**Kick-off: folding octocopter with retracting legs**

Camera rental houses want an eight-rotor aircraft that carries a gimbal and camera. It goes out with a new crew every few days, and gets dropped, overtightened and landed badly. We plan 2,000 a year at a middle price: cost matters, but a unit off hire costs the customer more.

Targets:
- Motor circle 1145 mm, which the fleet's flight settings assume. Eight 500 W drives, 4 kW in all, at 22.2 V.
- Aircraft 4.77 kg without pack and payload. Gimbal and camera 6.2 kg, pack 4 kg, take-off limit 15 kg in calm air.
- At the usual 11 kg, thrust of 1.5 times the weight, and a way home with one motor stopped.
- Folded with legs down, it fits a case 650 × 600 × 550 mm inside.
- One person makes it ready in three minutes without tools.
- Room for 290 mm of gimbal and camera below their mounting. Legs rise above that mounting within 3 s, and stay up or down without power.
- Level touchdown at 1.5 times the full weight.
- The camera is isolated from rotor vibration.
- A crashed arm is changed without soldering. Damage must show in a quick check between hires.
- Dry weather, dust, 0 to 40 °C.

It must fit what the fleet owns:
- payload fittings for two 12 mm rails, 165 mm apart;
- six-cell packs with EC5 plugs and 20 mm straps;
- two accessories with XT60 plugs at pack voltage;
- a flight controller 36 × 32 × 14 mm.

We have machining, sheet cutting, plastics, electronics and finishing in house, and regular suppliers for castings, composites, forgings, pressings, rubber, springs and drawn or extruded stock.

## Design

**What the brief turns into**

- Hover at 15 kg: 15 × 9.81 / 8 = 18.4 N a rotor, or 18.6 N with the rotors' lean.
- Each skid carries 74 N standing and 110 N at touchdown. It lies 192.5 mm outboard of its leg's axle, so a standing leg has 14 N m to hold.
- Full power is 4,000 / 22.2 = 180 A.

**Eight rotors on 1145 mm**

1. *Propellers of 381 mm (15 inch).* Motors stand 438 mm apart. The arms rise 8° and the motors are canted 3° in turn, so at blade height the closest hubs are about 428 mm apart. That leaves 47 mm between tips; 17-inch propellers (432 mm) would overlap.

2. *Direct drive by 4114 outrunners, 400 rpm/V.* By estimate, hover at 15 kg takes 6,900 rpm and 0.33 N m, against 0.35 rated and 0.53 peak. Full throttle gives about 23.6 N. Two 624 bearings carry each shaft, preloaded by a wave washer.

3. *Moulded folding blades.* At 32,000 a year, PA6-GF30 blades suit injection moulding and are cheap to replace. Pressed carbon would be stiffer but slower to make. The trailing edge stays 0.7 mm thick so that the mould fills.

**Getting eight arms into a case**

4. *Arms fold down.* Arms that swing sideways meet the next hinge while the aircraft is still over 800 mm across; arms that pull off get lost and wear their plugs. The hinge is 451 mm up and an arm reaches 434 mm to the pod's edge, so a plumb arm clears the floor by 17 mm.

5. *A quarter-turn lock takes out the play.* Full thrust puts 23.6 N × 404 mm = 9.5 N m on a hinge. A stop screw 29.4 mm above the pin takes it as 324 N. Two eccentric cams draw the sleeve against that screw and go 12° past centre. A plain spring pin would need clearance, and the arm would rattle.

6. *Arm tubes of 7075, 25 × 0.6 mm.* Carbon of 25 × 1 would be stiffer at nearly the same weight (0.12 against 0.13 kg/m), but can split unseen at a cross screw. Metal shows a dent or bend at the check. Full thrust gives 23.6 × 360 / 274 mm³ = 31 MPa at the sleeve's mouth, nominally 39 MPa across the screw holes inside it if the sleeve carries nothing there, and bends the arm 1.5 mm.

**A centre that is also the wiring**

7. *The power board is the lower plate.* It is 2 mm FR4 with heavy copper, and replaces a frame plate and a harness. Each arm holds its own speed controller and plugs in. The price is that a cracked board means stripping the centre.

8. *The top plate is 2 mm phenolic laminate.* It insulates the space over the live sockets and lets radio through. Eight cast brackets and nine posts hold the plates 47 mm apart.

**Legs that hold without power**

9. *A servo-driven toggle.* A servo on the axle would face 14 N m with a 2.5 N m peak. Here a 24 mm crank and 46 mm links stand just past centre when the leg is down, so the load presses the cranks onto stops. The crank turns 150° while the leg rises 63° to level. Leg weight and spring ask less than 0.75 N m of the servo, which is rated at 1.2.

10. *A spring holds the leg up.* The crank stops about 14° short of its upper dead centre. There the spring's 3 N gives about 70 N mm toward the stop, against 30 N mm from the leg's weight.

11. *Leg loads go into the hinge brackets.* End bars share the brackets' screws, 59 mm outboard of the gear base's posts: 73.6 × 174.5 / 58.8 = 218 N on two brackets. The board alone would have to bend for this.

12. *Leg tubes of 7075, 25 × 0.6 mm.* At the holder's mouth, touchdown gives 51 N × 363 mm / 274 mm³ = 68 MPa.

**Keeping vibration from the camera**

13. *Eight hollow rubber balls in compression.* They carry the lower rails, with pack and camera together, so the pack's mass steadies the camera. If a ball tears, its pin's 13 mm cap can't pass the seat's 9 mm hole.

**How the pieces are made**

- Brackets, sleeves, pods, leg holders and rail clamps: die-cast A380, with critical fits machined. At 16,000 hinge brackets a year, milling from solid wastes time. Casting asks for draft, even walls and slits that a core can form.
- Gear base, end bar, servo bridge, servo cranks, upper hub bars and lock levers: milled 6061, for their many exact faces.
- Gear plates: laser-cut 7075. Links, idler cranks, lower hub bars, damper seats, tray and gimbal plate: laser-cut 6061.
- Top and motor plates: routed laminate.
- Rails, legs and arms: sawn 7075 tube.
- Pins, posts, shafts, motor bases and bell caps: turned, except the hinge pins, which are cold-headed.
- Rail caps, skid caps and dampers: moulded natural rubber. Blades, cord grip and the bowls that close the arm tubes: injection-moulded plastic.
- Bought: motor stators and magnet rings, bearings, servos, springs, plugs, screws and dowels.

**Leads**

- The battery's 6.5 mm leads pass through a grip on the board, so that a tug misses the solder.
- Arm leads lie in a slack loop and pass between hinge pin and lock pin, so folding doesn't stretch them.
- Phase leads have slack to lift and unplug the motor.
- Servo leads run under the board to a controller on the left gear unit, which supplies 6 V.

**Order of assembly**

1. Build motors, then arms with pod, controller and leads.
2. Fit sockets, brackets and posts to the board.
3. Build both retract units, join them with the cross tube, add the upper rails and screw all this under the board.
4. Hang the dampers and the carrier with tray and gimbal plate.
5. Push in the legs, clamp them and hook on the springs.
6. Hang the arms, set the stop screws and plug in.
7. Stick down the flight controller, close the top plate, check motor directions, then fit propellers.

**Check against the brief**

- Motor circle 1145 mm, where the motors' axes cross the arms, and 8 × 500 W: met.
- Aircraft 4.77 kg: missed. The estimate is 5.2 kg without cables. With full pack and payload that is 15.4 kg, so gimbal and camera must stay below 5.8 kg, less the weight of the cables and of what is added below. Would the buyer fly heavier cameras with a lighter pack, and so for less time? The gimbal would then have to sit further back for balance.
- Hover at 15 kg: to be tested; torque is close to the motor's rating.
- Thrust at 11 kg: estimated at 1.7 times the weight; to be tested.
- One motor stopped: with the other seven throttled to balance pitch, roll and yaw, about 5.6 rotors' worth of thrust remains, some 130 N against 108 N at 11 kg; to be tested. At 15 kg (147 N) there is no way home. A parachute that also stops the rotors must go on the top plate and lift off by hand, since it would cover the windows over the arm plugs. Where it is too low to open, nobody may be beneath; its weight, pull on the plate, least working height and room in the case have to be worked out.
- Case: met, at 575 × 502 × 491 mm with the blades folded up along the arms. Nothing locks the rotors there, so whether they stay put in transport is to be tested.
- Three-minute set-up: missed where the gimbal is packed apart, since it is screwed on and needs a tool. Arms, blades and pack need none; the time, and whether the gimbal can stay on in the case, are to be tested. The gimbal plate needs a quick-release slide with a second catch. Its height and what the balls and legs give at touchdown must together stay under 329 − 290 = 39 mm.
- Camera room: met without the slide, with 329 mm under the plate's screw heads, unladen; with slide and load, to be tested.
- Legs: level at 383 mm, above the mounting at 331.5 mm, in 150° / 100° per second = 1.5 s; stroke and holding to be tested.
- Touchdown at 1.5 times the weight: to be tested. The cast holder has an estimated 123 MPa at its worst point. The skid sags 2.7 mm, all the clearance under its tee, so the tee may touch: a stiffer skid or larger feet must keep it clear. A landing on one skid end also twists the leg in its clamps: a skid's full load there gives 110 N × 241 mm × sin 27.5° = 12 N m. Their grip has to be worked out, since the 2 mm keys bear on only 0.6 mm of tube wall.
- Vibration: to be tested. An arm rings at about 38 Hz, which the rotors pass as they spin up.
- Arm change without soldering: met. Whether the plugs and fuses can be reached through the windows and open sides is to be tested; if not, the top plate has 41 screws to undo.
- Visible damage: to be tested. The open lengths of tube dent where it shows, but cracks at the screw holes inside the sleeves, or in castings and blades, may not. Black would hide them, so the blades, the lock levers and all castings but the nose's red ones are light grey, and the check pulls each pod up with twice full thrust, 47 N, while the centre is held down, to find those inside the sleeves. Both have to be tried on cracked pieces, and those that pass the pull must then last a whole hire.
- Dry weather and dust: to be tested; the motors are open and unsealed.
- 0 to 40 °C: to be tested, with motors and controllers in hover at 15 kg at the hot end, and the rubber balls at both.
- Drops and overtightening: not shown. The loads of a drop, from a height to be agreed with the buyer, and safe torques for M2.5 threads in aluminium and clamps on thin tube have to be worked out.
- Rails, pack, accessories and flight controller: met, with 12 mm rails 165 mm apart, an EC5 plug, 24 mm slots for the 20 mm straps, two XT60 sockets at pack voltage and a place for 36 × 32 × 14 mm on the board. The EC5 plug is rated at 120 A, so full throttle at 180 A is for seconds only. Hover at 15 kg already takes an estimated 110 A; the plug's heating, and what current is left for accessories, must be settled before release. The drives and the two XT60 sockets have no fuse. A short there can start a fire, so the board must get a plug-in one for each, sized to guard its leads yet hold at full throttle. Room for all ten is still to be found.
- Middle price: not costed.

**A heavy aircraft that can still fall or burn**

The parachute, the fuses, the slide and the stiffer skid or larger feet aren't in the model that follows. It can't be released without them, nor before the crack check has been proved, the battery plug's load has been settled and the buyer has answered.

design.py (build123d, millimetres) builds the pieces and their assembly, and ends with product, the parts list, where each made piece names the folder of its shop programs. Its other words: bodies: what moves as one, the first standing still; joins: how the copies of a body hold; joints: a tree, each at 0 in the pose drawn; stops: copies that meet at the end of a range; loops: pins that close a linkage; springs: their two ends; cables: drawn only; order: each copy with the way it comes from, and how far; show: about six seconds of the product at work; carries: the load of its use; yearly: how many are made in a year; spec: the ratings, loads, sizes and flows of such a product; drives: what moves each axis; tools: tool points with their payload; balances: it walks, flies, swims or balances. Part 1 of 3:

FILE: design.py
"""Folding octocopter, 1145 mm, with retracting legs and a damped payload carrier. The nose (red arms) is +y."""
import math
from collections import defaultdict
from functools import cache

from build123d import *


CUT, KEEP = Mode.SUBTRACT, Mode.INTERSECT
PX, PY, PZ, NX, NY, NZ = (1, 0, 0), (0, 1, 0), (0, 0, 1), (-1, 0, 0), (0, -1, 0), (0, 0, -1)
LOW = (Align.CENTER, Align.CENTER, Align.MIN)
PITCH = {2.5: 0.45, 3: 0.5, 4: 0.7}
CLEAR = {2.5: 2.9, 3: 3.4, 4: 4.5}
SLIT, LEAD_IN, SLIP = 1.6, 0.4, 0.1
LAMINATE = 2
TUBE_WALL, SKID_WALL, GEAR_T = 0.6, 0.8, 2.5
DOWEL_D, DOWEL_L, DOWEL_DEEP = 2, 6, 4  # ISO 2338 pins, pressed into one piece and free in the other
DOWEL_TIGHT, DOWEL_FREE, DOWEL_LOOSE = DOWEL_D - 0.02, DOWEL_D + 0.02, DOWEL_D + 0.2
# The fittings are die castings, drafted and cored out of sight to an even wall
WALL, CAST_R, FLOOR_R, STOCK, SOCKET_DRAFT = 2.2, 1, 0.6, 0.3, 1.6  # stock on machined faces; the draft of a deep core, whose taper is bored out

# Centre frame
ARMS, MOTOR_CIRCLE = 8, 1145
ARM_ANGLES = [360 / ARMS * (k + 0.5) for k in range(ARMS)]
RED_ARMS = (1, 2)
STAR_R, STAR_TIP, STAR_BLEND = 170, 41, 35
BOARD_Z, BOARD_T, BRACKET_H = 438, 2, 47
DECK_Z = BOARD_Z + BOARD_T
TOP_Z = DECK_Z + BRACKET_H
TOP_WINDOW = [(39, 0, 4.5), (87, -12.5, 4.5), (87, 12.5, 4.5)]
BOARD_WINDOWS = [[(38, 0, 4), (58, -6, 4), (58, 6, 4)], [(82, -4, 4), (91, -11, 4), (91, 11, 4), (82, 4, 4)]]
POST_R, POST_D, POST_WAIST, POST_END = 82, 6, 4.5, 8
CELLS_V, MOTOR_W, MOTOR_RPM = 22.2, 500, 7800  # at full throttle, under its propeller
ARM_SOCKET_R, PULSE_SOCKET_R = 66, 100  # an XT60 and a JST PH socket for each arm
MAIN_PADS, BRANCH_PADS, GEAR_PADS = (12.5, -12), [(-103, 55), (-97, 55)], (-102, 2)
CORD_Y, CORD_SCREW, CORD_SIZE, CORD_SQUEEZE = -71, 12, (30, 6, 8.5), 0.6  # grip for the battery leads
PILOT_AT, PILOT_SIZE, PILOT_HEADER = (0, 38), (36, 32, 14), (0, 17)  # the buyer's flight controller
# XT60 sockets under the board: arm, place along and across it, and turn. A plug passes behind the right servo on its way to the second.
OUTLETS, SOCKET_PIN = [(2, (146, 0), 90), (7, (153, -11), 0)], 4.3
XT60, MR30, EC5 = (16, 8, 16, 7.2), (13.3, 5.3, 14, 3.5), (20, 10, 24, 10)  # wide, thick, long, pitch of the poles
SHROUD, EC5_PIN, SERVO_PLUG = 0.9, 5, (8, 3, 14)
MAIN_LEAD, ARM_LEAD, BRANCH_LEAD, PHASE_LEAD, PULSE_LEAD, RIBBON = 6.5, 3.2, 2.6, 2.6, 1.6, 1.2
BATTERY_PLUG, BRANCH_PLUGS = (10, -162, 392), [(-79, 50, 267), (-112, 50, 266)]
SERVO_LEADS = [[(146, -57, 349), (117, -52, 278), (107, -46, 224), (118, -40, 164), (148, -35, 106), (171, -32, 64)],
               [(-160, -85, 350), (-165, -95, 225), (-140, -100, 140), (-152, -106, 90), (-162, -109, 71)]]

# Arm hinge, measured from the hinge pin
HINGE_R, HINGE_Z, RISE = 175, 451, 8
FOLD = RISE + 90  # every arm folds until it hangs plumb and its sleeve lies on the bracket
FOOT, HEAD = DECK_Z - HINGE_Z, TOP_Z - HINGE_Z
FRONT, BACK, SILL, BRIDGE, NOTCH_Z = STAR_R - HINGE_R, -45, 3, 9, 30
CHEEK_IN, ARCH_TOP, ARCH_R, HINGE_BOSS, LOCK_BOSS = 15.6, 25.5, 5.2, 6.7, 6.2
CHEEK_WEB, SCREW_POST, BAY_Z, BRIDGE_POCKET = 2.6, 3.2, (FOOT + HEAD) / 2, (4.3, 14, 8)
BRACKET_WINDOW = [(-38, -7, 3), (-19, -7, 3), (-12, 4, 4), (-16.5, 11, 6), (-16.5, 24.5, 4), (-38, 24.5, 3)]
BRACKET_SCREWS = [(x, y) for x in (-10, -41) for y in (-18, 18)]
HINGE_D, LOCK_D, LOCK_SQUARE, PIN_PLAY, PIN_HEAD = 5, 6, 4.2, 0.05, 1
# Thrust presses the sleeve on a set screw in the bracket's bridge. Two eccentric cams on the lock pin draw the sleeve's hooks back
# against that screw and turn on past centre; the screw is set until the lever shuts with about 15 N
LOCK_IN_ARM, UP_STOP_Z, UP_STOP_L, UP_STOP_GAP, UP_STOP_BITE = (-7, 17), 29.4, 8, 0.4, 0.04
CAM_R, CAM_THROW, CAM_PAST, CAM_FLAT, CAM_W = 2.6, 0.37, 12, 0.6, 4.5
THROAT, HOOK_TOP, HOOK_DRAW, HOOK_FLARE = 4, 0.3, 0.05, 30
LOCK_R = math.hypot(*LOCK_IN_ARM)
LOCK_ANGLE = math.degrees(math.atan2(LOCK_IN_ARM[1], LOCK_IN_ARM[0])) + RISE
LOCK_TURN, PEG_R, PEG_ANGLE, GROOVE_W, GROOVE_DEEP = 90, 7.5, 118, 2.2, 1.7
LEVER_R, LEVER_T, LEVER_RIB, WAVE_T = 15, 3, 1, 0.5
TUBE_D, TUBE_Z, TUBE_START = 25, 17, 6
SLEEVE_R, SLEEVE_L, HEEL_R, LOBE_R, CHIN_Z, WEB_IN, CROSS_SCREW_X, SPOT = 14.5, 44, 6.5, 6.8, 0.7, 11, 28, 0.3
FOLD_FLAT = FRONT - 0.3  # folded, each web lies with this flat on the bracket's sill; its draft takes up the difference
POCKET_Z, POCKET_END, BOSS_Z, RECESS_DEEP = 6, 41, 0.5, 1
SLEEVE_RECESS = [(9, 0.5, 2.6), (37.5, 7.5, 4), (9, 9, 2.6)]

# Motor pod, measured from where the motor's axis crosses the tube's
CANT = 3
MOTOR_X = (MOTOR_CIRCLE / 2 - HINGE_R + TUBE_Z * math.sin(math.radians(RISE))) / math.cos(math.radians(RISE))
POD_R, POD_BORE, POD_Z, POD_TOP, POD_SEAT, POD_BOSS, POD_NECK = 30, 27.5, 0.6, 9, 11, 3.8, 12
POD_MOUTH, POD_END, POD_BAND, BAND_R, POD_WAY, POD_THREAD = -38, -75, (-63, -51), 15.5, 14, 5
GATE_FLAT = 0.15  # where the casting's gate is trimmed off
POD_SCREWS = [(16.5, -22.5), (16.5, 22.5), (-28.5, 16), (-28.5, -16)]
# One screw passes through pod and tube, which sets the cant, and draws the strap up against the tube
STRAP_X, STRAP_SEAM, STRAP_PLAY, STRAP_LUG, STRAP_SEAT, STRAP_PAD = sum(POD_BAND) / 2, -3, 0.2, (4, -18.3), 16.2, 7.5
BOWL_RIM, BOWL_SPIGOT, BOWL_DEEP, BOWL_T = 1, 2.5, 6.5, 1.2
BOWL_WAY, WAY_Z = (12, 6), 4  # the leads pass through the bowl above the board
TUBE_L = round(MOTOR_X + POD_MOUTH - BOWL_RIM - TUBE_START, 1)
ESC_T, ESC_BACK, LED_X, LED_PITCH = 1.6, -33, -26, 5.08
ESC_POWER, ESC_SIGNAL, ESC_SOCKET, PHASE_PIN, SOCKET_FOOT = (-18.6, 3.4), -22.2, (-13, -6), 1.9, 1.5
PHASE_Z = POD_Z + SOCKET_FOOT + MR30[1] / 2
NUT_D, NUT_H = 8, 6
NUT_KEY, NUT_SOCKET = 3, 2.3  # socket for a hexagon key

# Motor, measured from the top of its plate
MOTOR_Z = POD_SEAT + LAMINATE
MOTOR_D, BASE_D, BASE_H, FINS, FIN_W, MOTOR_BOLTS = 47, 46.5, 5.5, (1.2, 3.3), 0.9, 25
STATOR_D, STATOR_BORE, STATOR_Z, STATOR_H, SLOTS, POLES, COIL = 41, 17, 7.8, 14, 24, 22, 1.3
BEARING_D, BEARING_W, BEARING_Z, SHAFT_D, SHOULDER_D, CLIP_ROOM = 13, 5, (2, 17), 4, 11, 18
TOWER_H = BEARING_Z[1] + BEARING_W
# 624 ball bearings: tight on the k5 shaft and free in the H7 seats, where a wave washer under the upper one preloads both
SEAT_D, SHAFT_FIT, BELL_BORE, PRELOAD_T = BEARING_D + 0.01, SHAFT_D + 0.005, SHAFT_D - 0.02, 0.5
BASE_FLOOR, BASE_RIM, STATOR_SEAT = 4.2, 21, 10
CLIP_D, CLIP_T = 3.2, 0.6
RING_Z, RING_H, RING_BORE = 6.7, 18, 44.6
BELL_Z, BELL_FLOOR, VANE_TOP, BELL_TOP, BELL_HUB, BELL_BOSS = 23.5, 25.5, 29.5, 30, 22, 6.5
VANES, VANE_T, VENT_D, VENT_R, AIRWAY_R, AIRWAY_W = 12, 1.4, 6, 16.5, 16.5, 6.5

# Folding propeller, 15 x 5.2 inch
PROP_D, PROP_PITCH, BLADE_AT, BLADE_FOLD = 381, 132, 23, 95
BAR_T, BAR_END, CAP_BAR_T, HUB_SCREW, WASHER_T, RIB_W, RIB_H = 3, 5.5, 2, 7.5, 0.5, 10, 2.5
BLADE_BUSH_D, ROOT_HOLE = 5, 5.2  # the pivot screw is drawn tight on a bush
ROOT_R, ROOT_T, ROOT_L, SHOULDER = 6.5, 4, 10, (18, 32)
BLADE_L = PROP_D / 2 - BLADE_AT
BLADE_WIDE, BLADE_TIP = (8.5, -25, 2.2), (5.5, -6, 1)  # leading edge, trailing edge, thickness
BLADE_NOSE, BLADE_TAIL = 0.3, 0.7  # height of the edges; a finer trailing edge doesn't fill
# The aerofoil: place along the chord, and the shares of its thickness above and below the chord
AEROFOIL = [(0, 0, 0), (0.02, 0.24, 0.1), (0.08, 0.55, 0.13), (0.2, 0.85, 0.07), (0.38, 0.98, 0.02), (0.68, 0.68, 0), (1, 0, 0)]
HUB_GAP = ROOT_T + 2 * WASHER_T

# Retract unit, measured from the leg's axle
RAIL_X, AXLE_Z, AXLE_D, AXLE_BOSS = 82.5, 383, 8, 7
TRACK, SKID_D, SKID_L, FOOT_R, FOOT_L, FOOT_DEEP = 550, 16, 494, 12.5, 26, 22
LEG_L = math.hypot(TRACK / 2 - RAIL_X, AXLE_Z - FOOT_R)
SPLAY = math.degrees(math.atan2(TRACK / 2 - RAIL_X, AXLE_Z - FOOT_R))
GEAR_IN = 32.5
CRANK_AT, CRANK_L, LINK_L, CRANK_TURN = (51.5, 12), 24, 46, 150  # crank and link
CRANK_Y, CRANK_T, LINK_Y, LINK_T, JOURNAL_D, STUB_D, EYE_R = 17.5, 4, 14.8, 2.5, 5, 6, 4.5
STOP_AT, STOP_D, TAIL_W, TAIL_L = (59.5, 19), 5, 5, 12
STUB_FOOT, STOP_FOOT, SPIGOT, SPIGOT_L = 12, 8, {4: 5.5, 2.5: 3.5}, GEAR_T - 0.3  # spigots in the plates' reamed holes, by their screws
HUB_D, BUSH_D, BUSH_W, STOP_PIN_L = 10, 12, 4, 8  # the servo's crank runs in a bush of its own, so the spline takes only torque
BRIDGE_SIZE, BRIDGE_T = (55, 18), 8.9
LINK_ON_LEG = (-10, -46.7)
HOLDER_END, HOLDER_TOP, LEG_START, HOLDER_EAR, HOLDER_LUG = -54, -22, -24.5, (18, -49), -41
HOLDER_WINDOW, SOCKET_SLIT = [(10.5, -19.5, 2), (23.5, -7.2, 1.5)], 20
STRUT_ROOT, STRUT_KNEE = (10.5, -31), (21, -14.5, 8)  # the holder's struts run into the socket's wall; the knee clears the servo bridge
BASE_SCREWS, END_SCREWS, BASE_POST = [(12, 44.5), (19, 35.5)], [(66, 44.5), (66, 36)], (18, 26.5)
GEAR_DOWELS = [(11.5, 36), (END_SCREWS[0][0], (END_SCREWS[0][1] + END_SCREWS[1][1]) / 2)]
GEAR_TOP, GEAR_OUT, BASE_LUG, CROSS_SOCKET = 48, 68.5, 21, (-20, -8)
END_LOW, END_WING, END_PAD, END_ARCH = 33, 36, 7, (26, 40)  # the spring's cord rises into the arch
SERVO_SIZE, SERVO_OFFSET, SERVO_EARS, SERVO_NOSE, SERVO_BOSS = (40.4, 20, 34), 10, (48, 10), 8, (12, 1)  # standard servo
SPLINE_D, SPLINE_ROOT, SPLINE_TEETH, SPLINE_L, SPLINE_GRIP = 5.9, 5.5, 25, 4, 0.02  # 25T servo spline
SERVO_SCREWS = [(CRANK_AT[0] - SERVO_OFFSET + i * SERVO_EARS[0] / 2, CRANK_AT[1] + j * SERVO_EARS[1] / 2) for i in (-1, 1) for j in (-1, 1)]
BRIDGE_DOWELS = [(x, CRANK_AT[1]) for x, _ in SERVO_SCREWS[::2]]
COLLAR_AT, COLLAR_T, COLLAR_EAR = -186, 6, 18.5
SPRING_D, SPRING_COILS, SPRING_TURNS, SPRING_WIRE, CORD_D = 7, (9, 69), 40, 0.8, 0.7
TEE_H, TEE_R, TEE_SEAT, TEE_EAR = 38, 9.8, 10, 33
LEG_KEY, NOTCH_W, NOTCH_L = 4, DOWEL_D + 0.1, 7  # a pin in holder and tee enters a notch at each end of the leg
LEG_TUBE_L = round(LEG_L + LEG_START - TEE_SEAT, 1)
CONTROL_GAP, CONTROL_T, CONTROL_BOX = 5, 1.6, (8.5, 31, 69.5, 48)
CONTROL_PORTS = (27, 38, 49.5)  # right servo, left servo, input; they open downward
SERVO_POLES, INPUT_POLES = (-1.5, 0, 1.5), (-2.25, 0.75, 2.25)  # pulse, supply and ground in the Pico-Lock ports; the input's second pole is empty
CASE_T, CASE_ROOM, CASE_WAY, CASE_HOLES = 1.2, 0.6, (22, 55), [(52, 36, 2.5), (62.5, 36, 1.6)]

# Payload carrier, measured from its rails
RAIL_D, UPPER_Z, LOWER_Z, UPPER_L, BRACE_D = 12, 423, 335.5, 216, 8  # standard 12 mm gimbal rails
LOWER_L = 322
RING_R, EAR_W, EAR_L, EAR_SCREW, CLAMP_T = 9, 10, 14.8, 11.8, 7
MOUNT_Y, MOUNT_SCREW = 48, 6.5
HANGER_Y, HANGER_T, HANGER_KNEE, HANGER_FOOT, HANGER_RECESS = 90, 6, -33.5, -72, 2
PANEL, PANEL_HOLES = (33, -40, -8), [(x, z) for x in (10, 28) for z in (-13, -34)]
SEAT_T, SEAT_SCREWS, DAMPERS, DAMPER_HOLE = 2.5, (21, 33), [(55.5, 18), (37.5, 31)], 9
DAMPER_D, DAMPER_H, DAMPER_LIP, DAMPER_CAP = 17.5, 10, (13, 3), (13, 4.5)
DAMPER_HOLLOW, DAMPER_MOUTH, DAMPER_RIM, DAMPER_BORE, STEM_D = 11.5, 9, 1.2, 6.4, 5  # the ball is hollow, and the pin's stem hangs free in it
YOKE_T, YOKE_TOP, YOKE_SLIT, YOKE_FLOOR, PAD_T, JAW_SCREW, JAW_UNDER = 11, 8.5, 1, 4, 3, -13, -4.5
SEAT_Z = UPPER_Z + HANGER_FOOT
STEM_L = SEAT_Z + DAMPER_H - LOWER_Z - YOKE_TOP
SHELF_T = 1.5
GIMBAL_Y, GIMBAL_SPAN, GIMBAL_SEAT, GIMBAL_SCREWS, GIMBAL_EAR = 97, 106, -2.5, (-23, -33), -7.5
TRAY_Y, BRACE_Y, BRACE_UP, TRAY_SEAT, TRAY_SCREWS, TRAY_TAP = -55, -150, 3, 9, (-8.5, -22), 5.2
TAIL_WIDE, TAIL_R, TAIL_SCREW, TONGUE, PRONG = 18, 6.5, (-8.5, 5.5), (56, 8, 2.5), (30, 4, 3.5)  # tongue, prong: long, wide, high
CORNER_SOCKET, CORNER_D, CORNER_SLIT, CORNER_EAR = (-28, -18), 11, -3.8, -8
RAIL_CAP_D, RAIL_CAP_L, RAIL_CAP_DEEP, GRIP = 15.5, 10, 7, 0.5


def polar(r, angle, about=(0, 0)):
    return about[0] + r * math.cos(math.radians(angle)), about[1] + r * math.sin(math.radians(angle))


def turned(point, angle):
    return polar(math.hypot(*point), math.degrees(math.atan2(point[1], point[0])) + angle)


def bearing(a, b):
    return math.degrees(math.atan2(b[1] - a[1], b[0] - a[0]))


def corner(a, b, opposite):
    """The angle between the sides a and b of a triangle."""
    return math.degrees(math.acos((a * a + b * b - opposite * opposite) / (2 * a * b)))


LOCK_AT = polar(LOCK_R, LOCK_ANGLE)
PEG_AT = polar(PEG_R, PEG_ANGLE, LOCK_AT)
LINK_AT = turned(LINK_ON_LEG, SPLAY)
# With the leg down the crank stands 5 degrees past centre, and the tails lie on the stops; with the leg up the spring draws the cranks' arms to them.
CRANK_ANGLE = bearing(CRANK_AT, LINK_AT) + corner(CRANK_L, math.dist(CRANK_AT, LINK_AT), LINK_L)
BAR_AT = polar(CRANK_L, CRANK_ANGLE, CRANK_AT)
TAIL_ANGLE = bearing(CRANK_AT, STOP_AT) - math.degrees(math.asin((STOP_D + TAIL_W) / 2 / math.dist(CRANK_AT, STOP_AT))) - CRANK_ANGLE
HOOK_AT = turned((COLLAR_EAR, COLLAR_AT), SPLAY)
SPRING_L = math.dist(HOOK_AT, BAR_AT)
POSTS = [(0, 0), *(polar(POST_R, a) for a in ARM_ANGLES)]
STAR_SCREWS = [turned((HINGE_R + x, y), a) for a in ARM_ANGLES for x, y in BRACKET_SCREWS] + POSTS
BASE_POSTS = [(i * (RAIL_X + BASE_POST[0]), j * BASE_POST[1]) for i in (1, -1) for j in (1, -1)]
# Each end bar shares the outer screws of the two hinge brackets above it, so that the leg's moment goes into the brackets.
END_POST = turned((HINGE_R + BRACKET_SCREWS[0][0], BRACKET_SCREWS[0][1]), ARM_ANGLES[0])
END_POSTS = [(i * END_POST[0], j * END_POST[1]) for i in (1, -1) for j in (1, -1)]
MOUNT_SCREWS = [(i * RAIL_X + k * MOUNT_SCREW, j * MOUNT_Y) for i in (1, -1) for j in (1, -1) for k in (1, -1)]
CORD_SCREWS = [(i * CORD_SCREW, CORD_Y) for i in (1, -1)]
XT60_SOCKETS = [*((turned(place, ARM_ANGLES[k]), ARM_ANGLES[k] + turn) for k, place, turn in OUTLETS), *((polar(ARM_SOCKET_R, a), a + 90) for a in ARM_ANGLES)]
GIMBAL_HOLES = [(i * (RAIL_X + x), j * GIMBAL_SPAN / 2) for i in (1, -1) for j in (1, -1) for x in GIMBAL_SCREWS]
TRAY_HOLES = [(i * (RAIL_X + x), TRAY_Y) for i in (1, -1) for x in TRAY_SCREWS]
TAIL_HOLES = [(i * TAIL_SCREW[1], BRACE_Y + TAIL_SCREW[0]) for i in (1, -1)]


# ---------------------------------------------------------------- sketch and hole helpers

def belt(circles):
    """The outline drawn tight round circles (x, y, r), taken anticlockwise."""
    runs = []
    for a, b in zip(circles, [*circles[1:], circles[0]]):
        normal = bearing(a, b) - math.degrees(math.acos((a[2] - b[2]) / math.dist(a[:2], b[:2])))
        runs.append((polar(a[2], normal, a), polar(b[2], normal, b), normal))
    edges = []
    for (x, y, r), before, after in zip(circles, [runs[-1], *runs], runs):
        if r:
            middle = before[2] + (after[2] - before[2]) % 360 / 2
            edges.append(Edge.make_three_point_arc(before[1], polar(r, middle, (x, y)), after[0]))
        edges.append(Edge.make_line(after[0], after[1]))
    return Face(Wire(edges))


def outline(corners):
    """A polygon through corners (x, y) or (x, y, radius), taken anticlockwise."""
    face = Face(Wire.make_polygon([c[:2] for c in corners]))
    for x, y, r in (c for c in corners if len(c) == 3):
        face = face.fillet_2d(r, [face.vertices().sort_by_distance((x, y, 0))[0]])
    return face


def both_sides(half):
    """The corners of a symmetric outline from those of its right half."""
    return [*half, *((-c[0], *c[1:]) for c in reversed(half))]


def hollow_corners(builder):
    """The inside corners of a sketch, which a cutter leaves round."""
    face, found = builder.sketch_local.face(), []
    for v in face.vertices():
        a, b = (e.position_at(0.02 if (e @ 0 - Vector(v)).length < 1e-4 else e.length - 0.02, PositionMode.LENGTH) - Vector(v)
                for e in ([e for e in face.edges() if any(v.is_same(w) for w in e.vertices())] * 2)[:2])
        if 1e-4 < (a + b).length / 0.02 > 0.1 and (a - b).length > 1e-6 and not face.is_inside(Vector(v) + (a + b).normalized() * 0.02):
            found.append(v)
    return found


def spun(profile):
    """A solid of revolution about z from corners (r, z) or (r, z, radius)."""
    return Solid.revolve(Plane.XZ * outline(profile), 360, Axis.Z)


def rod(d, start, way, length):
    return Solid.make_cylinder(d / 2, length, Plane(start, z_dir=way))


def tapped(d, start, way, depth):
    """A blind tapped hole, with the tap drill's run-out and point."""
    core, end = (d - PITCH[d]) / 2, depth + 2 * PITCH[d]
    return Plane(start, z_dir=way) * spun([(0, 0), (d / 2, 0), (d / 2, depth), (core, depth), (core, end), (0, end + 0.6 * core)])


def socket(d, start, way, depth):
    """A flat-bottomed bore with a lead-in."""
    return Plane(start, z_dir=way) * spun([(0, 0), (d / 2 + LEAD_IN, 0), (d / 2, LEAD_IN), (d / 2, depth), (0, depth)])


def pinch(head, way, to_slit, length):
    """The holes of an M2.5 clamp screw: clear as far as the slit, tapped beyond it."""
    return [rod(CLEAR[2.5], head, way, to_slit), rod(2.5, head, way, length)]


def dowel_hole(start, way):
    return rod(DOWEL_TIGHT, start, way, DOWEL_DEEP + 1)


def span(x, y, r=0):
    """A rectangle between two pairs of limits, with corners of this radius."""
    (x0, x1), (y0, y1) = sorted(x), sorted(y)
    return outline([(*c, r)[:3 if r else 2] for c in ((x0, y0), (x1, y0), (x1, y1), (x0, y1))])


def draft_for(depth, inside=False):
    """The draft of a die-cast wall of this depth, to the next half degree; metal shrinks onto a core, which needs twice as much."""
    return math.ceil((19 if inside else 9.5) / math.sqrt(depth)) / 2


def drafted(sketch, way, depth, angle=None):
    """A prism from a sketch along the way that the die opens; its walls lean in, or out if the angle is negative."""
    face, way = sketch.face(), Vector(way)
    prism = Solid.extrude(face, way * depth)
    walls = [f for f in prism.faces() if abs(f.normal_at().dot(way)) < 0.5]
    return prism.draft(walls, Plane(face.center(), z_dir=way), angle or draft_for(depth))


def parted(sketch, thick, angle=None):
    """A prism with its parting line on the sketch, halfway through it."""
    first, second = (drafted(sketch, sketch.face().normal_at() * way, thick / 2, angle) for way in (1, -1))
    return first + second


def cored(sketch, thick):
    """A window through a parted prism: two cores that meet on the sketch."""
    return parted(sketch, thick, -draft_for(thick / 2, True))


def pocket(sketch, way, depth):
    """A core that enters from the sketch, with a round at its floor."""
    core = drafted(sketch, way, depth, draft_for(depth, True))
    return core.fillet(FLOOR_R, core.faces().sort_by(Axis((0, 0, 0), way))[-1].edges())


def bore_core(d, start, way, length, angle=None):
    """The tapered core of a bore that is machined to d."""
    mouth = d / 2 - STOCK
    return Solid.make_cone(mouth, mouth - length * math.tan(math.radians(angle or draft_for(length, True))), length, Plane(start, z_dir=way))


def bore_cores(d, half, length, at=(0, 0), angle=None):
    """Two such cores along y, which enter at this distance each side of the middle."""
    return [bore_core(d, (at[0], j * half, at[1]), (0, -j, 0), length, angle) for j in (1, -1)]


def plain(d, length):
    """The profile of a plain pin with a lead-in at each end."""
    return [(d / 2 - 0.3, 0), (d / 2, 0.3), (d / 2, length - 0.3), (d / 2 - 0.3, length)]


def tube(d, length, wall=TUBE_WALL):
    with BuildPart() as p:
        with BuildSketch():
            Circle(d / 2)
            Circle(d / 2 - wall, mode=CUT)
        extrude(amount=length)
    return p.part


# ---------------------------------------------------------------- centre frame

def star():
    notch = STAR_TIP / 2 / math.sin(math.pi / ARMS)
    return outline([c for a in ARM_ANGLES for c in (
        turned((STAR_R, -STAR_TIP / 2), a), turned((STAR_R, STAR_TIP / 2), a), (*polar(notch, a + 180 / ARMS), STAR_BLEND))])


def make_top_plate():
    with BuildPart() as p:
        with BuildSketch():
            add(star())
            with PolarLocations(0, ARMS):
                add(belt(TOP_WINDOW), mode=CUT)
            with Locations(*STAR_SCREWS):
                Circle(CLEAR[2.5] / 2, mode=CUT)
        extrude(amount=LAMINATE)
    return p.part


def make_power_board():
    with BuildPart() as p:
        with BuildSketch():
            add(star())
            with PolarLocations(0, ARMS):
                for window in BOARD_WINDOWS:
                    add(belt(window), mode=CUT)
            with Locations(*STAR_SCREWS, *MOUNT_SCREWS, *CORD_SCREWS):
                Circle(CLEAR[2.5] / 2, mode=CUT)
            with Locations(*BASE_POSTS):
                Circle(CLEAR[3] / 2, mode=CUT)
            with Locations(*(polar(j * XT60[3] / 2, angle, place) for place, angle in XT60_SOCKETS for j in (1, -1))):
                Circle(SOCKET_PIN / 2, mode=CUT)
        extrude(amount=BOARD_T)
    return p.part


POST_PROFILE = [(POST_D / 2, 0), (POST_D / 2, POST_END), (POST_WAIST / 2, POST_END + 3),
                (POST_WAIST / 2, BRACKET_H - POST_END - 3), (POST_D / 2, BRACKET_H - POST_END), (POST_D / 2, BRACKET_H)]


def make_centre_post():
    with BuildPart() as p:
        add(spun([(0, 0), *POST_PROFILE, (0, BRACKET_H)]))
        add([tapped(2.5, (0, 0, 0), (0, 0, 1), 5), tapped(2.5, (0, 0, BRACKET_H), (0, 0, -1), 5)], mode=CUT)
    return p.part


def cord_way():
    return drafted(span((-MAIN_LEAD - 2, MAIN_LEAD + 2), (-CORD_SIZE[1], CORD_SIZE[1])), PZ, MAIN_LEAD - CORD_SQUEEZE, 2)


def cord_grip_moulding():
    long, wide, high = CORD_SIZE
    with BuildSketch() as plan:
        SlotOverall(long, wide)
    with BuildPart() as p:
        add(drafted(plan.sketch, PZ, high, 1))
        add([cord_way(), *(bore_core(2.5, (i * CORD_SCREW, 0, 0), PZ, high, 0.5) for i in (1, -1))], mode=CUT)
    return p.part


def make_cord_grip():
    with BuildPart() as p:
        add(cord_grip_moulding())
        add([rod(2.5, (i * CORD_SCREW, 0, 0), PZ, CORD_SIZE[2]) for i in (1, -1)], mode=CUT)
    return p.part


# ---------------------------------------------------------------- arm hinge and lock

def bracket_bay():
    """The open bay behind bridge and sill, which leaves a web in each cheek and a post for its rear screws."""
    inside = STAR_TIP / 2 - CHEEK_WEB
    with BuildSketch(Plane.XY.offset(BAY_Z)) as plan:
        add(span((2 * BACK, FRONT - BRIDGE), (-inside, inside), 1.5))
        with Locations(*BRACKET_SCREWS[2:]):
            Circle(SCREW_POST, mode=CUT)
        fillet([v for v in plan.vertices() if abs(v.X - BRACKET_SCREWS[2][0]) < SCREW_POST + 0.1 and abs(abs(v.Y) - inside) < 0.01], CAST_R)
    return cored(plan.sketch, BRACKET_H + 2)


def arch():
    return Plane.YZ * outline(both_sides([(CHEEK_IN, FOOT + SILL, ARCH_R), (CHEEK_IN, ARCH_TOP, ARCH_R)]))


def arch_core():
    mouth = Pos(HINGE_BOSS, 0, 0) * Face(arch().outer_wire().offset_2d(-STOCK))
    return drafted(mouth, NX, HINGE_BOSS - FRONT + BRIDGE + 2, 1.5)


def hinge_bracket_casting():
    half = STAR_TIP / 2
    with BuildSketch(Plane.XZ) as side:
        add(outline([(BACK, FOOT - 1), (FRONT, FOOT - 1), (FRONT, HEAD + 1), (FRONT - BRIDGE, HEAD + 1), (FRONT - BRIDGE, NOTCH_Z),
                     (BACK + 8, NOTCH_Z), (BACK + 8, HEAD + 1), (BACK, HEAD + 1)]))
        Circle(HINGE_BOSS)
        with Locations(LOCK_AT):
            Circle(LOCK_BOSS)
        fillet(hollow_corners(side), 2.6)
    with BuildPart() as p:
        extrude(side.sketch & Plane.XZ * span((BACK, FRONT), (FOOT - 1, HEAD + 1)), amount=SLEEVE_R, both=True)
        for j in (1, -1):
            inner = Pos(0, j * SLEEVE_R, 0)
            add(drafted(inner * side.sketch, (0, j, 0), half - SLEEVE_R))
            add(drafted(inner * Plane.XZ.location * outline(BRACKET_WINDOW), (0, j, 0), half - SLEEVE_R, -draft_for(half - SLEEVE_R, True)), mode=CUT)
        split(bisect_by=Plane.XY.offset(FOOT), keep=Keep.TOP)
        split(bisect_by=Plane.XY.offset(HEAD), keep=Keep.BOTTOM)
        add([bracket_bay(), arch_core(), *bore_cores(HINGE_D, half, half - SLEEVE_R), *bore_cores(LOCK_D, half, half - SLEEVE_R, LOCK_AT)], mode=CUT)
        # The bridge is cored from above, each side of the stop screw
        near, far, deep = BRIDGE_POCKET
        add([pocket(Pos(0, 0, HEAD) * span((FRONT - BRIDGE + 2.6, FRONT - 1.8), (j * near, j * far), 1.5), NZ, deep) for j in (1, -1)], mode=CUT)
    return p.part


def make_hinge_bracket():
    half = STAR_TIP / 2
    with BuildPart() as p:
        add(hinge_bracket_casting())
        extrude(arch(), amount=BRIDGE - FRONT + 2, both=True, mode=CUT)
        extrude(Plane.YZ.offset(FRONT) * span((-CHEEK_IN, CHEEK_IN), (FOOT, 0)), amount=2 * HINGE_BOSS, dir=PX, mode=CUT)  # flat seats for the washers
        add([rod(d, (x, -half, z), PY, STAR_TIP) for d, (x, z) in ((HINGE_D, (0, 0)), (LOCK_D, LOCK_AT))], mode=CUT)
        add([tapped(2.5, (x, y, z), (0, 0, way), 5) for x, y in BRACKET_SCREWS for z, way in ((FOOT, 1), (HEAD, -1))], mode=CUT)
        add([rod(DOWEL_TIGHT, (PEG_AT[0], half, PEG_AT[1]), NY, 8), rod(4, (FRONT, 0, UP_STOP_Z), NX, BRIDGE)], mode=CUT)
    return p.part


KEYHOLE = LOCK_ANGLE - RISE - math.degrees(HOOK_DRAW / LOCK_R)


def sleeve_hollow():
    """The cable way behind the tube's shoulder, and the pocket between the webs, round the socket and the boss of the cross screw."""
    level, deep, lean = Pos(0, 0, TUBE_Z), TUBE_Z + HEEL_R + 1, -2
    with BuildPart() as p:
        add(drafted(level * span((0, POCKET_END), (-WEB_IN, WEB_IN), 1.5), NZ, deep, lean))
        split(bisect_by=Plane.XY.offset(POCKET_Z), keep=Keep.BOTTOM)
        boss = Pos(CROSS_SCREW_X, 0, POCKET_Z) * span((-5.5, 5.5), (-6, 6), 1.5)
        add([rod(2 * SLEEVE_R, (0, 0, TUBE_Z), PX, SLEEVE_L), drafted(boss, NZ, POCKET_Z - BOSS_Z, 4)], mode=CUT)
        add([drafted(level * span((-20, TUBE_START), (-WEB_IN, WEB_IN)), NZ, deep, lean), rod(2 * WEB_IN, (TUBE_START, 0, TUBE_Z), NX, TUBE_START + 20)])
    return p.part


def root_sleeve_casting():
    back = [turned((FRONT + UP_STOP_GAP, z), -RISE) for z in (TUBE_Z + SLEEVE_R + 2, TUBE_Z - 5)]  # square to the stop screw
    nose, front = polar(LOCK_R + HOOK_TOP, KEYHOLE + 15.5), SLEEVE_L + 1
    with BuildSketch(Plane.XZ) as side:
        add(belt([(0, 0, HEEL_R), (*LOCK_IN_ARM, LOBE_R)]))
        add(belt([(0, FOLD_FLAT, 0), (-FOOT, FOLD_FLAT, 0), (front, CHIN_Z, 0), (front, TUBE_Z + 1, 0), (*LOCK_IN_ARM, LOBE_R)]))
        add(outline([(front, back[1][1]), (front, back[0][1]), *back]))
        fillet(hollow_corners(side), 2.6)
    with BuildSketch(Plane.XZ) as throat:
        SlotArc(Edge.make_circle(LOCK_R + HOOK_TOP + THROAT / 2, start_angle=KEYHOLE, end_angle=KEYHOLE + 30), THROAT)
    lead_in = Plane.XZ * outline([polar(-1, KEYHOLE + 105 + HOOK_FLARE, nose), polar(4, KEYHOLE + 90, nose), polar(4, KEYHOLE + 105 + HOOK_FLARE, nose)])
    with BuildPart() as p:
        add(parted(side.sketch, 2 * SLEEVE_R + 2))
        with BuildSketch(Plane.YZ.offset(SLEEVE_L)):
            with Locations((0, TUBE_Z - 20)):
                SlotCenterToCenter(40, 2 * SLEEVE_R, rotation=90)
        extrude(amount=-2 * SLEEVE_L, mode=KEEP)
        add([sleeve_hollow(), bore_core(TUBE_D + SLIP, (SLEEVE_L, 0, TUBE_Z), NX, SLEEVE_L - TUBE_START, SOCKET_DRAFT)], mode=CUT)
        # In each web: the two pins' holes, the throat over the hook, the hook's lead-in, and the recess
        add([*bore_cores(HINGE_D, SLEEVE_R, 4), *bore_cores(LOCK_D, SLEEVE_R, 5, polar(LOCK_R, KEYHOLE))], mode=CUT)
        for j in (1, -1):
            add([drafted(Pos(0, j * (WEB_IN - 1), 0) * shape, (0, j, 0), 5, -3) for shape in (throat.sketch, lead_in)], mode=CUT)
            add(pocket(Plane.XZ.offset(j * SLEEVE_R) * belt(SLEEVE_RECESS), (0, j, 0), RECESS_DEEP), mode=CUT)
        with Locations((CROSS_SCREW_X, 0, TUBE_Z + SLEEVE_R - SPOT)):
            Box(7, 2 * SLEEVE_R, 1, align=LOW, mode=CUT)
    return p.part


def make_root_sleeve():
    crown = (CROSS_SCREW_X, 0, TUBE_Z + SLEEVE_R)
    with BuildPart() as p:
        add(root_sleeve_casting())
        add(socket(TUBE_D + SLIP, (SLEEVE_L, 0, TUBE_Z), NX, SLEEVE_L - TUBE_START), mode=CUT)
        add([rod(d, (x, -SLEEVE_R, z), PY, 2 * SLEEVE_R) for d, (x, z) in ((HINGE_D, (0, 0)), (LOCK_D, polar(LOCK_R, KEYHOLE)))], mode=CUT)
        add([rod(CLEAR[3], crown, NZ, SLEEVE_R), rod(3, crown, NZ, 40)], mode=CUT)
    return p.part


def headed(d, length):
    """The profile of a pin with a low head under z = 0 and a lead-in at its tip."""
    r = (d - PIN_PLAY) / 2
    return [(d / 2 + 0.4, -PIN_HEAD), (d / 2 + 0.7, 0.3 - PIN_HEAD), (d / 2 + 0.7, 0), (r, 0), (r, length - 0.3), (r - 0.3, length)]


HINGE_PIN_L, LOCK_PIN_L = STAR_TIP - 0.1, STAR_TIP + WAVE_T + LEVER_T - 0.1


def make_hinge_pin():
    with BuildPart() as p:
        add(spun([(0, -PIN_HEAD), *headed(HINGE_D, HINGE_PIN_L), (0, HINGE_PIN_L)]))
        add(tapped(3, (0, 0, HINGE_PIN_L), (0, 0, -1), 7), mode=CUT)
    return p.part


CAM_Z = [STAR_TIP / 2 + j * (SLEEVE_R + WEB_IN) / 2 - CAM_W / 2 for j in (-1, 1)]


def lock_cam():
    """The lock pin's section at each web of the sleeve. Locked, the hook lies toward +x; a quarter turn lets it pass the flat."""
    with BuildSketch() as s:
        with Locations(polar(CAM_THROW, -CAM_PAST)):
            Circle(CAM_R)
        with Locations((CAM_FLAT - LOCK_D / 2, 0)):
            Rectangle(LOCK_D, 2 * LOCK_D, mode=CUT)
    return s.sketch


def make_lock_pin():
    with BuildPart() as p:
        add(spun([(0, -PIN_HEAD), *headed(LOCK_D, LOCK_PIN_L), (0, LOCK_PIN_L)]))
        with BuildSketch(*(Plane.XY.offset(z) for z in CAM_Z)):
            Circle(LOCK_D)
            add(lock_cam(), mode=CUT)
        extrude(amount=CAM_W, mode=CUT)
        with BuildSketch(Plane.XY.offset(STAR_TIP + WAVE_T)):
            Circle(LOCK_D)
            Rectangle(LOCK_SQUARE - PIN_PLAY, LOCK_SQUARE - PIN_PLAY, mode=CUT)
        extrude(amount=LEVER_T, mode=CUT)
        add(tapped(2.5, (0, 0, LOCK_PIN_L), (0, 0, -1), 7), mode=CUT)
    return p.part


def make_lock_lever():
    """Its inner face lies at y = 0 and its finger rib stands toward +y."""
    with BuildPart() as p:
        with BuildSketch(Plane.XZ):
            add(belt([(0, 0, 4.5), (*polar(LEVER_R - 3.5, 112), 3.5), (*polar(LEVER_R - 3.5, 228), 3.5)]))
            add(Face(Wire([Edge.make_three_point_arc(*(polar(LEVER_R, a) for a in (112, 170, 228))),
                           *Wire.make_polygon([polar(LEVER_R, 228), (0, 0), polar(LEVER_R, 112)], close=False).edges()])))
        extrude(amount=-LEVER_T)
        with BuildSketch(Plane.XZ.offset(-LEVER_T)):
            SlotArc(Edge.make_circle(LEVER_R - 2, start_angle=135, end_angle=222), 2.4)
        extrude(amount=-LEVER_RIB)
        with BuildSketch(Plane.XZ):
            Rectangle(LOCK_SQUARE, LOCK_SQUARE, rotation=LOCK_ANGLE)
            with Locations(polar(LEVER_R - 3.5, 112)):
                Circle(0.8)
        extrude(amount=-LEVER_T, mode=CUT)
        slack = math.degrees((GROOVE_W - DOWEL_D) / 2 / PEG_R)
        with BuildSketch(Plane.XZ):
            SlotArc(Edge.make_circle(PEG_R, start_angle=PEG_ANGLE + slack, end_angle=PEG_ANGLE + LOCK_TURN - slack), GROOVE_W)
        extrude(amount=-GROOVE_DEEP, mode=CUT)
    return p.part


# Cross holes: place along the tube, and angle
TUBE_HOLES = [(z, turn + lean) for turn, hand in ((0, 1), (90, -1)) for z, lean in ((CROSS_SCREW_X - TUBE_START, 0), (MOTOR_X + STRAP_X - TUBE_START, hand * CANT))]


def make_arm_tube():
    """One pair of cross holes cants the pod one way; a quarter turn on, the other pair cants it the other way."""
    with BuildPart() as p:
        add(tube(TUBE_D, TUBE_L))
        add([rod(CLEAR[3], (*polar(-TUBE_D, a), z), (*polar(1, a), 0), 2 * TUBE_D) for z, a in TUBE_HOLES], mode=CUT)
    return p.part


# ---------------------------------------------------------------- motor pod

def pod_plan(r, boss, back, neck):
    """The teardrop that pod, motor plate and speed controller share."""
    with BuildSketch() as s:
        add(belt([(0, 0, r), (*POD_SCREWS[2], boss), (back, neck, 0), (back, -neck, 0), (*POD_SCREWS[3], boss)]))
        with Locations(*POD_SCREWS[:2]):
            Circle(boss)
        fillet(hollow_corners(s), 3.1)
    return s.sketch


def pod_bay():
    """The room for the controller's parts, with its nook toward the tube."""
    with BuildSketch(Plane.XY.offset(POD_TOP)) as bay:
        Circle(POD_BORE)
        add(span((POD_MOUTH + 2.6, 0), (-10.5, 10.5), 2))
        with Locations(*POD_SCREWS[:2]):
            Circle(POD_BOSS - 0.4, mode=CUT)
        fillet([v for v in bay.vertices() if abs(math.hypot(v.X, v.Y) - POD_BORE) < 0.01 and abs(v.Y) > 1], 2)
    return drafted(bay.sketch, NZ, POD_TOP, -draft_for(POD_TOP, True))


def motor_pod_casting():
    def between(ends):
        return parted(span(ends, (-2 * SLEEVE_R, 2 * SLEEVE_R)), 2 * BAND_R + 1)

    with BuildPart() as p:
        add(drafted(Pos(0, 0, POD_Z) * pod_plan(POD_R, POD_BOSS, POD_MOUTH - 3, SLEEVE_R - 1), PZ, POD_TOP - POD_Z))
        add([Solid.make_cone(2.9, 2.8, POD_SEAT - POD_TOP, Plane((x, y, POD_TOP))) for x, y in POD_SCREWS])
        split(bisect_by=Plane.YZ.offset(POD_R - GATE_FLAT), keep=Keep.BOTTOM)
        # The sleeve, its band with the screw's pad, and under the band the window for the strap
        for r, ends in ((SLEEVE_R, (POD_END, POD_MOUTH)), (BAND_R, POD_BAND)):
            add(rod(2 * r, (POD_END, 0, 0), PX, POD_MOUTH - POD_END) & between(ends))
        add(Solid.make_cone(STRAP_PAD / 2 + 0.3, STRAP_PAD / 2, 3, Plane((STRAP_X, 0, STRAP_SEAT - 3))))
        add(drafted(Pos(0, 0, STRAP_SEAM + SLIT / 2) * span(POD_BAND, (-20, 20)), NZ, BAND_R, -draft_for(BAND_R, True)), mode=CUT)
        add([pod_bay(), rod(POD_WAY, (POD_MOUTH, 0, 0), PX, 8), bore_core(TUBE_D + SLIP, (POD_END, 0, 0), PX, POD_MOUTH - POD_END, SOCKET_DRAFT)], mode=CUT)
        clear = POD_SEAT - POD_THREAD - POD_Z
        add([Solid.make_cone(CLEAR[2.5] / 2 + 0.3, CLEAR[2.5] / 2 - 0.1, clear, Plane((x, y, POD_Z))) for x, y in POD_SCREWS], mode=CUT)
    return p.part


def make_motor_pod():
    with BuildPart() as p:
        add(motor_pod_casting())
        add([socket(TUBE_D + SLIP, (POD_END, 0, 0), PX, POD_MOUTH - POD_END), rod(CLEAR[3], (STRAP_X, 0, 0), PZ, STRAP_SEAT)], mode=CUT)
        # The controller's screws stand in these threads as studs for the motor plate
        add([rod(2.5, (x, y, POD_Z), PZ, POD_SEAT) for x, y in POD_SCREWS], mode=CUT)
    return p.part


def pod_strap_casting():
    (wide, low), top, half = STRAP_LUG, STRAP_SEAM - SLIT / 2, (POD_BAND[1] - POD_BAND[0]) / 2 - STRAP_PLAY
    with BuildPart() as p:
        with BuildSketch(Plane.YZ):
            add(belt([(0, 0, BAND_R), (-wide, low + CAST_R, CAST_R), (wide, low + CAST_R, CAST_R)]))
            Circle(TUBE_D / 2, mode=CUT)
        extrude(amount=half + 1, both=True)
        add(drafted(Pos(0, 0, top) * span((-half, half), (-20, 20)), NZ, top - low + 1), mode=KEEP)
    return p.part


def make_pod_strap():
    with BuildPart() as p:
        add(pod_strap_casting())
        add(rod(3, (0, 0, 0), NZ, -STRAP_LUG[1]), mode=CUT)
    return p.part


def dome(r, rim, crown):
    """A solid cap of a sphere about z, from its rim's radius and height to its crown."""
    sag = rim - crown
    ball = (r * r + sag * sag) / (2 * sag)
    with BuildPart() as p:
        with BuildSketch(Plane.XZ):
            with BuildLine():
                RadiusArc((r, rim), (0, crown), ball)
                Polyline((0, crown), (0, rim), (r, rim))
            make_face()
        revolve(axis=Axis.Z)
    return p.part


BOWL_R = TUBE_D / 2 - TUBE_WALL - 0.05


def bowl_hollow():
    return dome(BOWL_R - 0.3, BOWL_RIM, BOWL_RIM - BOWL_DEEP)


def make_mirror_bowl():
    """Shuts the tube's mouth, which lies at z = 0, and throws the LED's stray light outward; +x is up."""
    with BuildPart() as p:
        add([rod(TUBE_D - SLIP, (0, 0, 0), PZ, BOWL_RIM), drafted(Face(Wire.make_circle(BOWL_R)), NZ, BOWL_SPIGOT, 1)])
        add(dome(BOWL_R - 1.8, -BOWL_SPIGOT, BOWL_RIM - BOWL_DEEP - BOWL_T))
        add(bowl_hollow(), mode=CUT)
        with BuildSketch(), Locations((WAY_Z, 0)):
            SlotOverall(*BOWL_WAY, rotation=90)
        extrude(amount=-2 * BOWL_DEEP, mode=CUT)
    return p.part


def airways():
    """Four kidney slots between the motor's bolts; the phase leads pass through the one toward +y."""
    with BuildSketch() as s:
        with PolarLocations(0, 4):
            SlotArc(Edge.make_circle(AIRWAY_R, start_angle=-22, end_angle=22), AIRWAY_W)
    return s.sketch


MOTOR_SCREWS = [polar(MOTOR_BOLTS / 2, 45 + 90 * k) for k in range(4)]


def make_motor_plate():
    with BuildPart() as p:
        with BuildSketch():
            add(pod_plan(POD_R - 0.5, NUT_D / 2 + 0.2, ESC_BACK - 1, POD_NECK))
            add(airways(), mode=CUT)
            Circle(5, mode=CUT)
            with Locations(*POD_SCREWS):
                Circle(CLEAR[2.5] / 2, mode=CUT)
            with Locations(*MOTOR_SCREWS):
                Circle(CLEAR[3] / 2, mode=CUT)
        extrude(amount=LAMINATE)
    return p.part


def make_speed_controller():
    with BuildPart() as p:
        with BuildSketch():
            add(pod_plan(POD_R - 0.5, POD_BOSS - 0.3, ESC_BACK, POD_NECK))
            with Locations(*POD_SCREWS):
                Circle(CLEAR[2.5] / 2, mode=CUT)
            with Locations(ESC_SOCKET), GridLocations(1, MR30[3], 1, 3):
                Circle(PHASE_PIN / 2, mode=CUT)
        extrude(amount=ESC_T)
    return p.part


NUT_PROFILE = [(NUT_D / 2, 0), (NUT_D / 2, 1), (NUT_D / 2 - 0.5, NUT_H - 0.4), (NUT_D / 2 - 0.9, NUT_H)]

def make_cap_nut():
    with BuildPart() as p:
        add(spun([(1.25, 0), *NUT_PROFILE, (1.25, NUT_H)]))
        with BuildSketch(Plane.XY.offset(NUT_H)):
            RegularPolygon(NUT_KEY / 2, 6, major_radius=False)
        extrude(amount=-NUT_SOCKET, mode=CUT)
    return p.part


# ---------------------------------------------------------------- motor and propeller

BASE_PROFILE = [(BASE_D / 2, 0), (BASE_D / 2, BASE_H), (STATOR_SEAT, BASE_H), (STATOR_SEAT, STATOR_Z), ((STATOR_BORE - PIN_PLAY) / 2, STATOR_Z),
                ((STATOR_BORE - PIN_PLAY) / 2, TOWER_H - LEAD_IN), ((STATOR_BORE - PIN_PLAY) / 2 - LEAD_IN, TOWER_H)]


def make_motor_base():
    with BuildPart() as p:
        add(spun([(SHOULDER_D / 2, 0), *BASE_PROFILE, (SHOULDER_D / 2, TOWER_H)]))
        add([socket(SEAT_D, (0, 0, TOWER_H), (0, 0, -1), BEARING_W + PRELOAD_T), socket(SEAT_D, (0, 0, BEARING_Z[0]), (0, 0, 1), BEARING_W),
             rod(CLIP_ROOM, (0, 0, 0), (0, 0, 1), BEARING_Z[0])], mode=CUT)
        with BuildSketch(*(Plane.XY.offset(z) for z in FINS)):
            Circle(BASE_D)
            Circle(BASE_D / 2 - 1, mode=CUT)
        extrude(amount=FIN_W, mode=CUT)
        with BuildSketch(Plane.XY.offset(BASE_FLOOR)):
            Circle(BASE_RIM)
            Circle(STATOR_SEAT, mode=CUT)
        extrude(amount=BASE_H, mode=CUT)
        with BuildSketch():
            add(airways())
            with Locations(*MOTOR_SCREWS):
                Circle(1.5)
        extrude(amount=BASE_H, mode=CUT)
    return p.part


BELL_PROFILE = [(BELL_BOSS / 2, TOWER_H), (BELL_BOSS / 2, BELL_Z), ((RING_BORE - PIN_PLAY) / 2, BELL_Z), ((RING_BORE - PIN_PLAY) / 2, RING_Z + RING_H),
                (MOTOR_D / 2, RING_Z + RING_H), (MOTOR_D / 2, VANE_TOP), (BELL_HUB / 2, VANE_TOP), (BELL_HUB / 2, BELL_TOP)]


def make_bell_cap():
    with BuildPart() as p:
        add(spun([(BELL_BORE / 2, TOWER_H), *BELL_PROFILE, (BELL_BORE / 2, BELL_TOP)]))
        with BuildSketch(Plane.XY.offset(BELL_FLOOR)) as fan:
            Circle(MOTOR_D)
            Circle(BELL_HUB / 2, mode=CUT)
            with PolarLocations(MOTOR_D / 2, VANES, start_angle=180 / VANES):
                Rectangle(MOTOR_D, VANE_T, mode=CUT)
            fillet(fan.vertices().filter_by(lambda v: math.hypot(v.X, v.Y) < BELL_HUB / 2 + 0.1 and min(abs(v.X), abs(v.Y)) > 0.01), 1.6)
        extrude(amount=BELL_TOP, mode=CUT)
        with BuildSketch():
            with PolarLocations(VENT_R, VANES):
                Circle(VENT_D / 2)
            with Locations((0, HUB_SCREW), (0, -HUB_SCREW)):
                Circle(1.5)
        extrude(amount=BELL_TOP, mode=CUT)
    return p.part


SHAFT_Z, SHAFT_TOP = 0.3, BELL_TOP + BAR_T - 0.5
CLIP_Z = BEARING_Z[0] - CLIP_T - 0.05
SHAFT_PROFILE = [(r, SHAFT_Z + z) for r, z in plain(SHAFT_FIT, SHAFT_TOP - SHAFT_Z)]


def make_motor_shaft():
    with BuildPart() as p:
        add(spun([(0, SHAFT_Z), *SHAFT_PROFILE, (0, SHAFT_TOP)]))
        with BuildSketch(Plane.XY.offset(CLIP_Z)):  # groove for a DIN 6799 clip
            Circle(SHAFT_D)
            Circle(CLIP_D / 2, mode=CUT)
        extrude(amount=CLIP_T + 0.05, mode=CUT)
    return p.part


def make_lower_hub_bar():
    with BuildPart() as p:
        with BuildSketch() as plan:
            SlotCenterToCenter(2 * BLADE_AT, 2 * BAR_END)
            Circle(BELL_HUB / 2)
            fillet(hollow_corners(plan), 6)
            Circle((SHAFT_D + 0.1) / 2, mode=CUT)
            with Locations((BLADE_AT, 0), (-BLADE_AT, 0)):
                Circle(1.5, mode=CUT)
            with Locations((0, HUB_SCREW), (0, -HUB_SCREW)):
                Circle(CLEAR[3] / 2, mode=CUT)
        extrude(amount=BAR_T)
    return p.part


def make_upper_hub_bar():
    lean = math.radians(BLADE_FOLD - 90)
    rib = BLADE_AT - (ROOT_R + RIB_W / 2 * math.sin(lean)) / math.cos(lean) - 0.02  # its corners stop the folded blades
    with BuildPart() as p:
        with BuildSketch(Plane.XY.offset(HUB_GAP)) as plan:
            SlotCenterToCenter(2 * BLADE_AT, 2 * BAR_END - 1)
            SlotCenterToCenter(2 * HUB_SCREW, 8, rotation=90)
            fillet(hollow_corners(plan), 2.1)
        extrude(amount=CAP_BAR_T)
        with BuildSketch(Plane.XY.offset(HUB_GAP)) as stop:
            Rectangle(2 * rib, RIB_W)
            SlotCenterToCenter(2 * HUB_SCREW, 8, rotation=90)
            fillet(hollow_corners(stop), 2.1)
        extrude(amount=-RIB_H)
        with BuildSketch():
            SlotCenterToCenter(2 * HUB_SCREW, 8, rotation=90)
        extrude(amount=HUB_GAP)
        with Locations((BLADE_AT, 0), (-BLADE_AT, 0), (0, HUB_SCREW), (0, -HUB_SCREW)):
            Cylinder(3.2 / 2, HUB_GAP + CAP_BAR_T, align=LOW, mode=CUT)
    return p.part


def make_blade_bush():
    with BuildPart() as p:
        Cylinder(BLADE_BUSH_D / 2, HUB_GAP, align=LOW)
        Cylinder(3.1 / 2, HUB_GAP, align=LOW, mode=CUT)
    return p.part


def blade_stations():
    """Along the blade: x, leading edge, trailing edge, thickness, heights of the two edges, slope of the chord."""
    def ease(x, a, b):
        f = min(max((x - a) / (b - a), 0), 1)
        return f * f * (3 - 2 * f)
    neck, wide = SHOULDER
    close = [ROOT_L + (neck - ROOT_L) * k / 4 for k in range(4)] + [neck + (wide - neck) * k / 8 for k in range(9)]
    rows = []
    for x in close + [wide + (BLADE_L - wide) * (k + k * k / 4) / 80 for k in range(1, 17)]:
        lead, trail, thick = (w + (t - w) * (x - wide) / (BLADE_L - wide) for w, t in zip(BLADE_WIDE, BLADE_TIP))
        thin = ease(x, ROOT_L, wide - 2)
        rows.append((x, ROOT_R + (lead - ROOT_R) * thin, -ROOT_R + (trail + ROOT_R) * ease(x, *SHOULDER),
                     *(ROOT_T + (high - ROOT_T) * thin for high in (thick, BLADE_NOSE, BLADE_TAIL)), ease(x, ROOT_L, wide) * PROP_PITCH / (2 * math.pi * (x + BLADE_AT))))
    return rows


def aerofoil(x, lead, trail, thick, nose, tail, slope):
    def point(f, share, way):
        y, land = lead + (trail - lead) * f, nose + (tail - nose) * f
        return Vector(x, y, y * slope + way * (land / 2 + (thick - land) * share))
    upper, lower = [point(f, above, 1) for f, above, _ in AEROFOIL], [point(f, below, -1) for f, _, below in AEROFOIL]
    along = [math.sqrt(row[0]) for row in AEROFOIL]
    return Wire([Edge.make_spline(upper, parameters=along), Edge.make_line(upper[-1], lower[-1]),
                 Edge.make_spline(lower, parameters=along), Edge.make_line(lower[0], upper[0])])


@cache
def make_blade_ccw():
    with BuildPart() as p:
        with BuildSketch():
            add(belt([(0, 0, ROOT_R), (ROOT_L, -ROOT_R, 0), (ROOT_L, ROOT_R, 0)]))
            Circle(ROOT_HOLE / 2, mode=CUT)
        extrude(amount=ROOT_T / 2, both=True)
        add(Solid.make_loft([aerofoil(*row) for row in blade_stations()]))
    return p.part


def make_blade_cw():
    with BuildPart() as p:
        add(make_blade_ccw())
        mirror(about=Plane.XZ, mode=Mode.REPLACE)
    return p.part


# ---------------------------------------------------------------- retract unit and leg

RAIL_UP = UPPER_Z - AXLE_Z


def gear_plate(flank):
    with BuildSketch() as s:
        add(outline([(14, -17, 6), (44, -17, 4), *flank, (GEAR_OUT + 1, GEAR_TOP, 2), (8, GEAR_TOP, 2), (8, 29, 8), (-AXLE_BOSS - 3, -3, 7)]))
        Circle(SPIGOT[4] / 2, mode=CUT)
        with Locations(*BASE_SCREWS, *END_SCREWS):
            Circle(CLEAR[2.5] / 2, mode=CUT)
        with Locations(*GEAR_DOWELS):
            Circle(DOWEL_FREE / 2, mode=CUT)
    return s.sketch


def make_front_gear_plate():
    with BuildPart() as p:
        with BuildSketch(Plane.XZ):
            add(gear_plate([(GEAR_OUT + 1, 29, 6)]))
            with Locations(CRANK_AT):
                Circle(SPIGOT[4] / 2, mode=CUT)
            with Locations(STOP_AT):
                Circle(SPIGOT[2.5] / 2, mode=CUT)
        extrude(amount=GEAR_T / 2, both=True)
    return p.part


def make_rear_gear_plate():
    with BuildPart() as p:
        with BuildSketch(Plane.XZ):
            add(gear_plate([(52, -3, 3), (GEAR_OUT + 1, -3, 3)]))
            with Locations((CRANK_AT[0] - SERVO_OFFSET, CRANK_AT[1])):
                RectangleRounded(SERVO_SIZE[0] + 0.4, SERVO_SIZE[1] + 0.4, 1.6, mode=CUT)
            with Locations(*SERVO_SCREWS):
                Circle(CLEAR[3] / 2, mode=CUT)
            for place, d in zip(BRIDGE_DOWELS, (DOWEL_LOOSE, DOWEL_FREE)):  # the pin beside the crank locates, the far one only stops the bridge turning
                with Locations(place):
                    Circle(d / 2, mode=CUT)
        extrude(amount=GEAR_T / 2, both=True)
    return p.part
